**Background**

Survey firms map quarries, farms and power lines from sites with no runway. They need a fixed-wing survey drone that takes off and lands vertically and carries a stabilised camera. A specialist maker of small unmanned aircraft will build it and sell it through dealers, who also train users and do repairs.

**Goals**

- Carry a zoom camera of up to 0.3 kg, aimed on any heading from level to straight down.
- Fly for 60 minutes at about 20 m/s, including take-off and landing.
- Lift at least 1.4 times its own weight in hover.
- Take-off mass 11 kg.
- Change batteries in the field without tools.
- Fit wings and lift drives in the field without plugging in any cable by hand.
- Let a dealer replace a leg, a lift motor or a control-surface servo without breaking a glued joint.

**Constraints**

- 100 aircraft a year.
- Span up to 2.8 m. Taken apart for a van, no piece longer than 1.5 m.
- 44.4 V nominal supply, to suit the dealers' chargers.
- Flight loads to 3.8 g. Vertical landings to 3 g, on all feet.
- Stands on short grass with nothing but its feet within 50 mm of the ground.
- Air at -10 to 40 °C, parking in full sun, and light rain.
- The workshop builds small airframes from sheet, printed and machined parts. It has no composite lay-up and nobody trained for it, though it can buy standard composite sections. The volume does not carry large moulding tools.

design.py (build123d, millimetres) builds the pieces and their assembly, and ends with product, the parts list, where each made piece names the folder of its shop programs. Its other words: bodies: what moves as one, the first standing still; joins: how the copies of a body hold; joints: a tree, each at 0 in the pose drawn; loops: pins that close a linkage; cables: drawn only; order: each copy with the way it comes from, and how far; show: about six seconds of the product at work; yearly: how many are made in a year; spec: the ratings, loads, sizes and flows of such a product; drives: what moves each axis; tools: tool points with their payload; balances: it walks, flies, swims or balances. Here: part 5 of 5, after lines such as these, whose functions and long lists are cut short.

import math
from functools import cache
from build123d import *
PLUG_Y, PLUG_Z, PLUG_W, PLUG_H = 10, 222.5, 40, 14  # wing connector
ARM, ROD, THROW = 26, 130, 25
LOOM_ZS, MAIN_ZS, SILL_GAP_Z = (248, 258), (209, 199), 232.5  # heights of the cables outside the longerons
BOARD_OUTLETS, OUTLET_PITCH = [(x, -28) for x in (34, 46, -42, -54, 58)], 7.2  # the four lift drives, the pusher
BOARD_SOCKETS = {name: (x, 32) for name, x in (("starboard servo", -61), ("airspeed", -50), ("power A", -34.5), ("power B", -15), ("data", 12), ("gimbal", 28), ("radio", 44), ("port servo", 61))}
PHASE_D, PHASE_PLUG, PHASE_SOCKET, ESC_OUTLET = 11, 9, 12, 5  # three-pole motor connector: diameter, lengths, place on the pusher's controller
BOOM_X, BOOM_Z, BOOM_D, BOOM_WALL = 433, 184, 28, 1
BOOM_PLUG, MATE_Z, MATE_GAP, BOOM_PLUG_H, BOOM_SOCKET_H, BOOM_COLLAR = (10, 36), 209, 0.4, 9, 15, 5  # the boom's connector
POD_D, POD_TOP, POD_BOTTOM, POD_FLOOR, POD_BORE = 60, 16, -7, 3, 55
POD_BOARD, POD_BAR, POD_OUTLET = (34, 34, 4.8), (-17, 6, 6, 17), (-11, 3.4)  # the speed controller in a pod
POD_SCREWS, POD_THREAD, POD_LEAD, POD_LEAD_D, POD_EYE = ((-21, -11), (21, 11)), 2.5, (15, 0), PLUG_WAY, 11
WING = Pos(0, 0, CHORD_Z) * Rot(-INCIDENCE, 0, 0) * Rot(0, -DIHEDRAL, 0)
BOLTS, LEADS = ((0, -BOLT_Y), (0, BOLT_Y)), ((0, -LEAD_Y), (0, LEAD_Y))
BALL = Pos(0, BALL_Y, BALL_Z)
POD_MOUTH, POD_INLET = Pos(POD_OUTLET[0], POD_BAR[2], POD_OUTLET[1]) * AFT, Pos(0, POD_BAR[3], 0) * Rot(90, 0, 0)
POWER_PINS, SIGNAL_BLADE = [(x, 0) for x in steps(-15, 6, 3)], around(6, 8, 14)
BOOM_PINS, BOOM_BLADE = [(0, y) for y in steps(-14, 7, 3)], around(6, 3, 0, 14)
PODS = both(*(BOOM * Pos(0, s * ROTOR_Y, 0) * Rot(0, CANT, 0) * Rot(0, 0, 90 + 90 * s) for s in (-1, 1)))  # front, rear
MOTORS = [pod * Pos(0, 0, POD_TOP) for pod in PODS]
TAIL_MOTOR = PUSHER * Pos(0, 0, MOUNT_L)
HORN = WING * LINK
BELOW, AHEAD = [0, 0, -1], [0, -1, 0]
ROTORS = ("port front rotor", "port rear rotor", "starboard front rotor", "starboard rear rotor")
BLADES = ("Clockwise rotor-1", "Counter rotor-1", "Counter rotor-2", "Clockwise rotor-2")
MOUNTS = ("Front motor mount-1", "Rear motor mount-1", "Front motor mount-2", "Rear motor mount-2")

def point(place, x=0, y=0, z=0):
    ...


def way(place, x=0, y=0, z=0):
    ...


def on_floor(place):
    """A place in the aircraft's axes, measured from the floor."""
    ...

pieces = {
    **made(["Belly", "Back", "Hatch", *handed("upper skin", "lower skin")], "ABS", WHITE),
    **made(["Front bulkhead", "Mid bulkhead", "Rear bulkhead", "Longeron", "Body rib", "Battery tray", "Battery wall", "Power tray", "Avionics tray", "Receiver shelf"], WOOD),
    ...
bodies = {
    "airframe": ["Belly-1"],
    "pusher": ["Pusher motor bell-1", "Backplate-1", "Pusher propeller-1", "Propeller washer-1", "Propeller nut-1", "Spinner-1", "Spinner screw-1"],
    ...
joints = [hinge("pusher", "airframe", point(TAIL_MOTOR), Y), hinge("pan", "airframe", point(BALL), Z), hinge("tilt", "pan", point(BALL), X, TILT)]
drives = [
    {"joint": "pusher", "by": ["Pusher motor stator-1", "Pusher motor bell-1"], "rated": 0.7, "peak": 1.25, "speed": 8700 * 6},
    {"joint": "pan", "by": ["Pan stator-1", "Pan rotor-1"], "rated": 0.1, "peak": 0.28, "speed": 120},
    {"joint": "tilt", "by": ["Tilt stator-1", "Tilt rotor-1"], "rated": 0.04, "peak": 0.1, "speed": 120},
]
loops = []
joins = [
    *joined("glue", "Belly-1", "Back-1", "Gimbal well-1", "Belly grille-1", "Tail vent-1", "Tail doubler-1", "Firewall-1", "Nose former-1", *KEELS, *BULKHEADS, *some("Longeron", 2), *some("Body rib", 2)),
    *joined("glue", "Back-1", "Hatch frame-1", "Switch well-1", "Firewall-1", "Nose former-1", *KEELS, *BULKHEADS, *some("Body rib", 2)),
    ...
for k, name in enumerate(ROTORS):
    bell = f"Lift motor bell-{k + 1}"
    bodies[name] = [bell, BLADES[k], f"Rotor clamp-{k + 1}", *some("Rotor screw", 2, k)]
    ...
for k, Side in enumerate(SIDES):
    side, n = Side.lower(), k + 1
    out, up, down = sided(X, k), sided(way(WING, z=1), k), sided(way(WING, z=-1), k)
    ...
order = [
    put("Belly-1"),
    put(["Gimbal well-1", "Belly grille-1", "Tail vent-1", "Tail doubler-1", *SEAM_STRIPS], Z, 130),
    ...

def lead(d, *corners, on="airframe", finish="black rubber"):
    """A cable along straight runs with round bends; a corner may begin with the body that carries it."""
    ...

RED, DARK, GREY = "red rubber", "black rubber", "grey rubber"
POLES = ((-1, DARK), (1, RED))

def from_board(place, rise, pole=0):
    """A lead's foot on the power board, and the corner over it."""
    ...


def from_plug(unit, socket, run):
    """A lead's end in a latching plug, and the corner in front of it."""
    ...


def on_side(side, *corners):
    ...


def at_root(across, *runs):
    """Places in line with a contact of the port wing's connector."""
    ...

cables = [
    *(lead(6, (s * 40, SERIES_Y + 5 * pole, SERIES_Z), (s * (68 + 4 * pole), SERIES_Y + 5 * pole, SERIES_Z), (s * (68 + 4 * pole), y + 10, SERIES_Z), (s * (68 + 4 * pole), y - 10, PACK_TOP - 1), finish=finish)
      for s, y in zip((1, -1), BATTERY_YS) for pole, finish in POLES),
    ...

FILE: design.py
for k, side in enumerate(("port", "starboard")):
    blade, boom_z = SIGNAL_BLADE[0], MATE_Z + BOOM_SOCKET_H - 4.5
    for way_no, ((across, _), (_, y)) in enumerate(zip(POWER_PINS, BOOM_PINS)):
        (pole, finish), window = POLES[way_no % 2], -22 + 5 * way_no
        cables += [
            lead(3.5, *from_board(BOARD_OUTLETS[2 * k + 1 - way_no // 2], 36 + 10 * (way_no // 2), pole), *on_side(k, (77, window, 251), (91, window, 234), (112, window, 230), *at_root(across, -80, -16)), finish=finish),
            lead(3.5, *on_side(k, *at_root(across, 16, 50), *((BOOM_X - x, y, boom_z) for x in (40, BOOM_PLUG[0] / 2))), finish=finish),
        ]
    cables += [
        lead(2.5, *from_board(BOARD_SOCKETS[f"{side} servo"], 20), *on_side(k, (88, 23, 228), *at_root(blade + 1, -80, -16)), finish=RED),
        lead(3, *from_plug("Autopilot-1", 3 + k, 20), *on_side(k, (104, 82, 221), (104, 68, SILL_GAP_Z), (104, 28, SILL_GAP_Z), *at_root(blade + 5, -80, -16)), finish=GREY),
        lead(2, *on_side(k, *at_root(blade + 1, 16, 50), *((BOOM_X - x, BOOM_BLADE[2], boom_z) for x in (40, BOOM_PLUG[0] / 2))), finish=GREY),
        lead(3, *on_side(k, *at_root(blade + 5, 16, 50), (400, 34, PLUG_Z), (470, 34, PLUG_Z), point(WING, 575, 70, 1), point(WING, 660, 70, 1), point(HORN, -110, -150)), *from_plug(f"Servo-{k + 1}", 0, 49)[::-1], finish=GREY),
    ]
    for pod, (_, y) in zip(PODS[2 * k :], LEADS):
        cables += [
            lead(5, *on_side(k, (BOOM_X, y, MATE_Z - MATE_GAP - BOOM_PLUG_H), (BOOM_X, y, BOOM_Z - 7)), *(point(pod, *p) for p in ((0, 300, -5), (6, 90), (6, 61))), *(point(pod * POD_INLET, z=-z) for z in (27, PHASE_PLUG))),
            lead(4, *(point(pod * POD_MOUTH, z=-z) for z in (PHASE_PLUG, 31)), point(pod, POD_LEAD[0], -25, POD_OUTLET[1]), *(point(pod, *POD_LEAD, z) for z in (POD_OUTLET[1], POD_TOP))),
        ]


def hover(turns):
    return {name: 360 * turns * (-1 if blade.startswith("Clockwise") else 1) for name, blade in zip(ROTORS, BLADES)}


product = {
    "name": "Tailless VTOL survey drone",
    "yearly": 100,
    "pieces": pieces,
    "bodies": bodies,
    "joins": joins,
    "joints": joints,
    "loops": loops,
    "drives": drives,
    "tools": [{"on": "Camera-1", "at": on_floor(point(BALL)), "payload_kg": 0.3}],
    "balances": True,
    "cables": cables,
    "order": order,
    "show": [
        {"move": hover(3), "seconds": 1.5, "steady": True},
        {"move": {**hover(5.25), "pusher": 720, "port servo": -20, "starboard servo": -20}, "seconds": 1.2, "steady": True},
        {"move": {"pusher": 1800, "port servo": THROW, "starboard servo": -THROW, "pan": 60, "tilt": 35}, "seconds": 1.2, "steady": True},
        {"move": {"pusher": 2880, "port servo": -THROW, "starboard servo": THROW, "pan": -60, "tilt": 90}, "seconds": 1.2, "steady": True},
        {"move": {**hover(8), "pusher": 3240, "port servo": 0, "starboard servo": 0, "pan": 0, "tilt": 0}, "seconds": 1.4, "steady": True},
    ],
    "spec": {
        "grams": 11000,
        "size": [2500, None, None],
        "volts": 44.4,
        "loads": [  # full thrust of the port rotors, which the starboard ones mirror, and of the pusher
            *({"on": mount, "newtons": 55, "way": way(motor, z=1), "at": on_floor(point(motor))} for mount, motor in zip(MOUNTS[:2], MOTORS)),
            {"on": "Pusher mount-1", "newtons": 50, "way": AHEAD, "at": on_floor(point(TAIL_MOTOR))},
        ],
    },
}
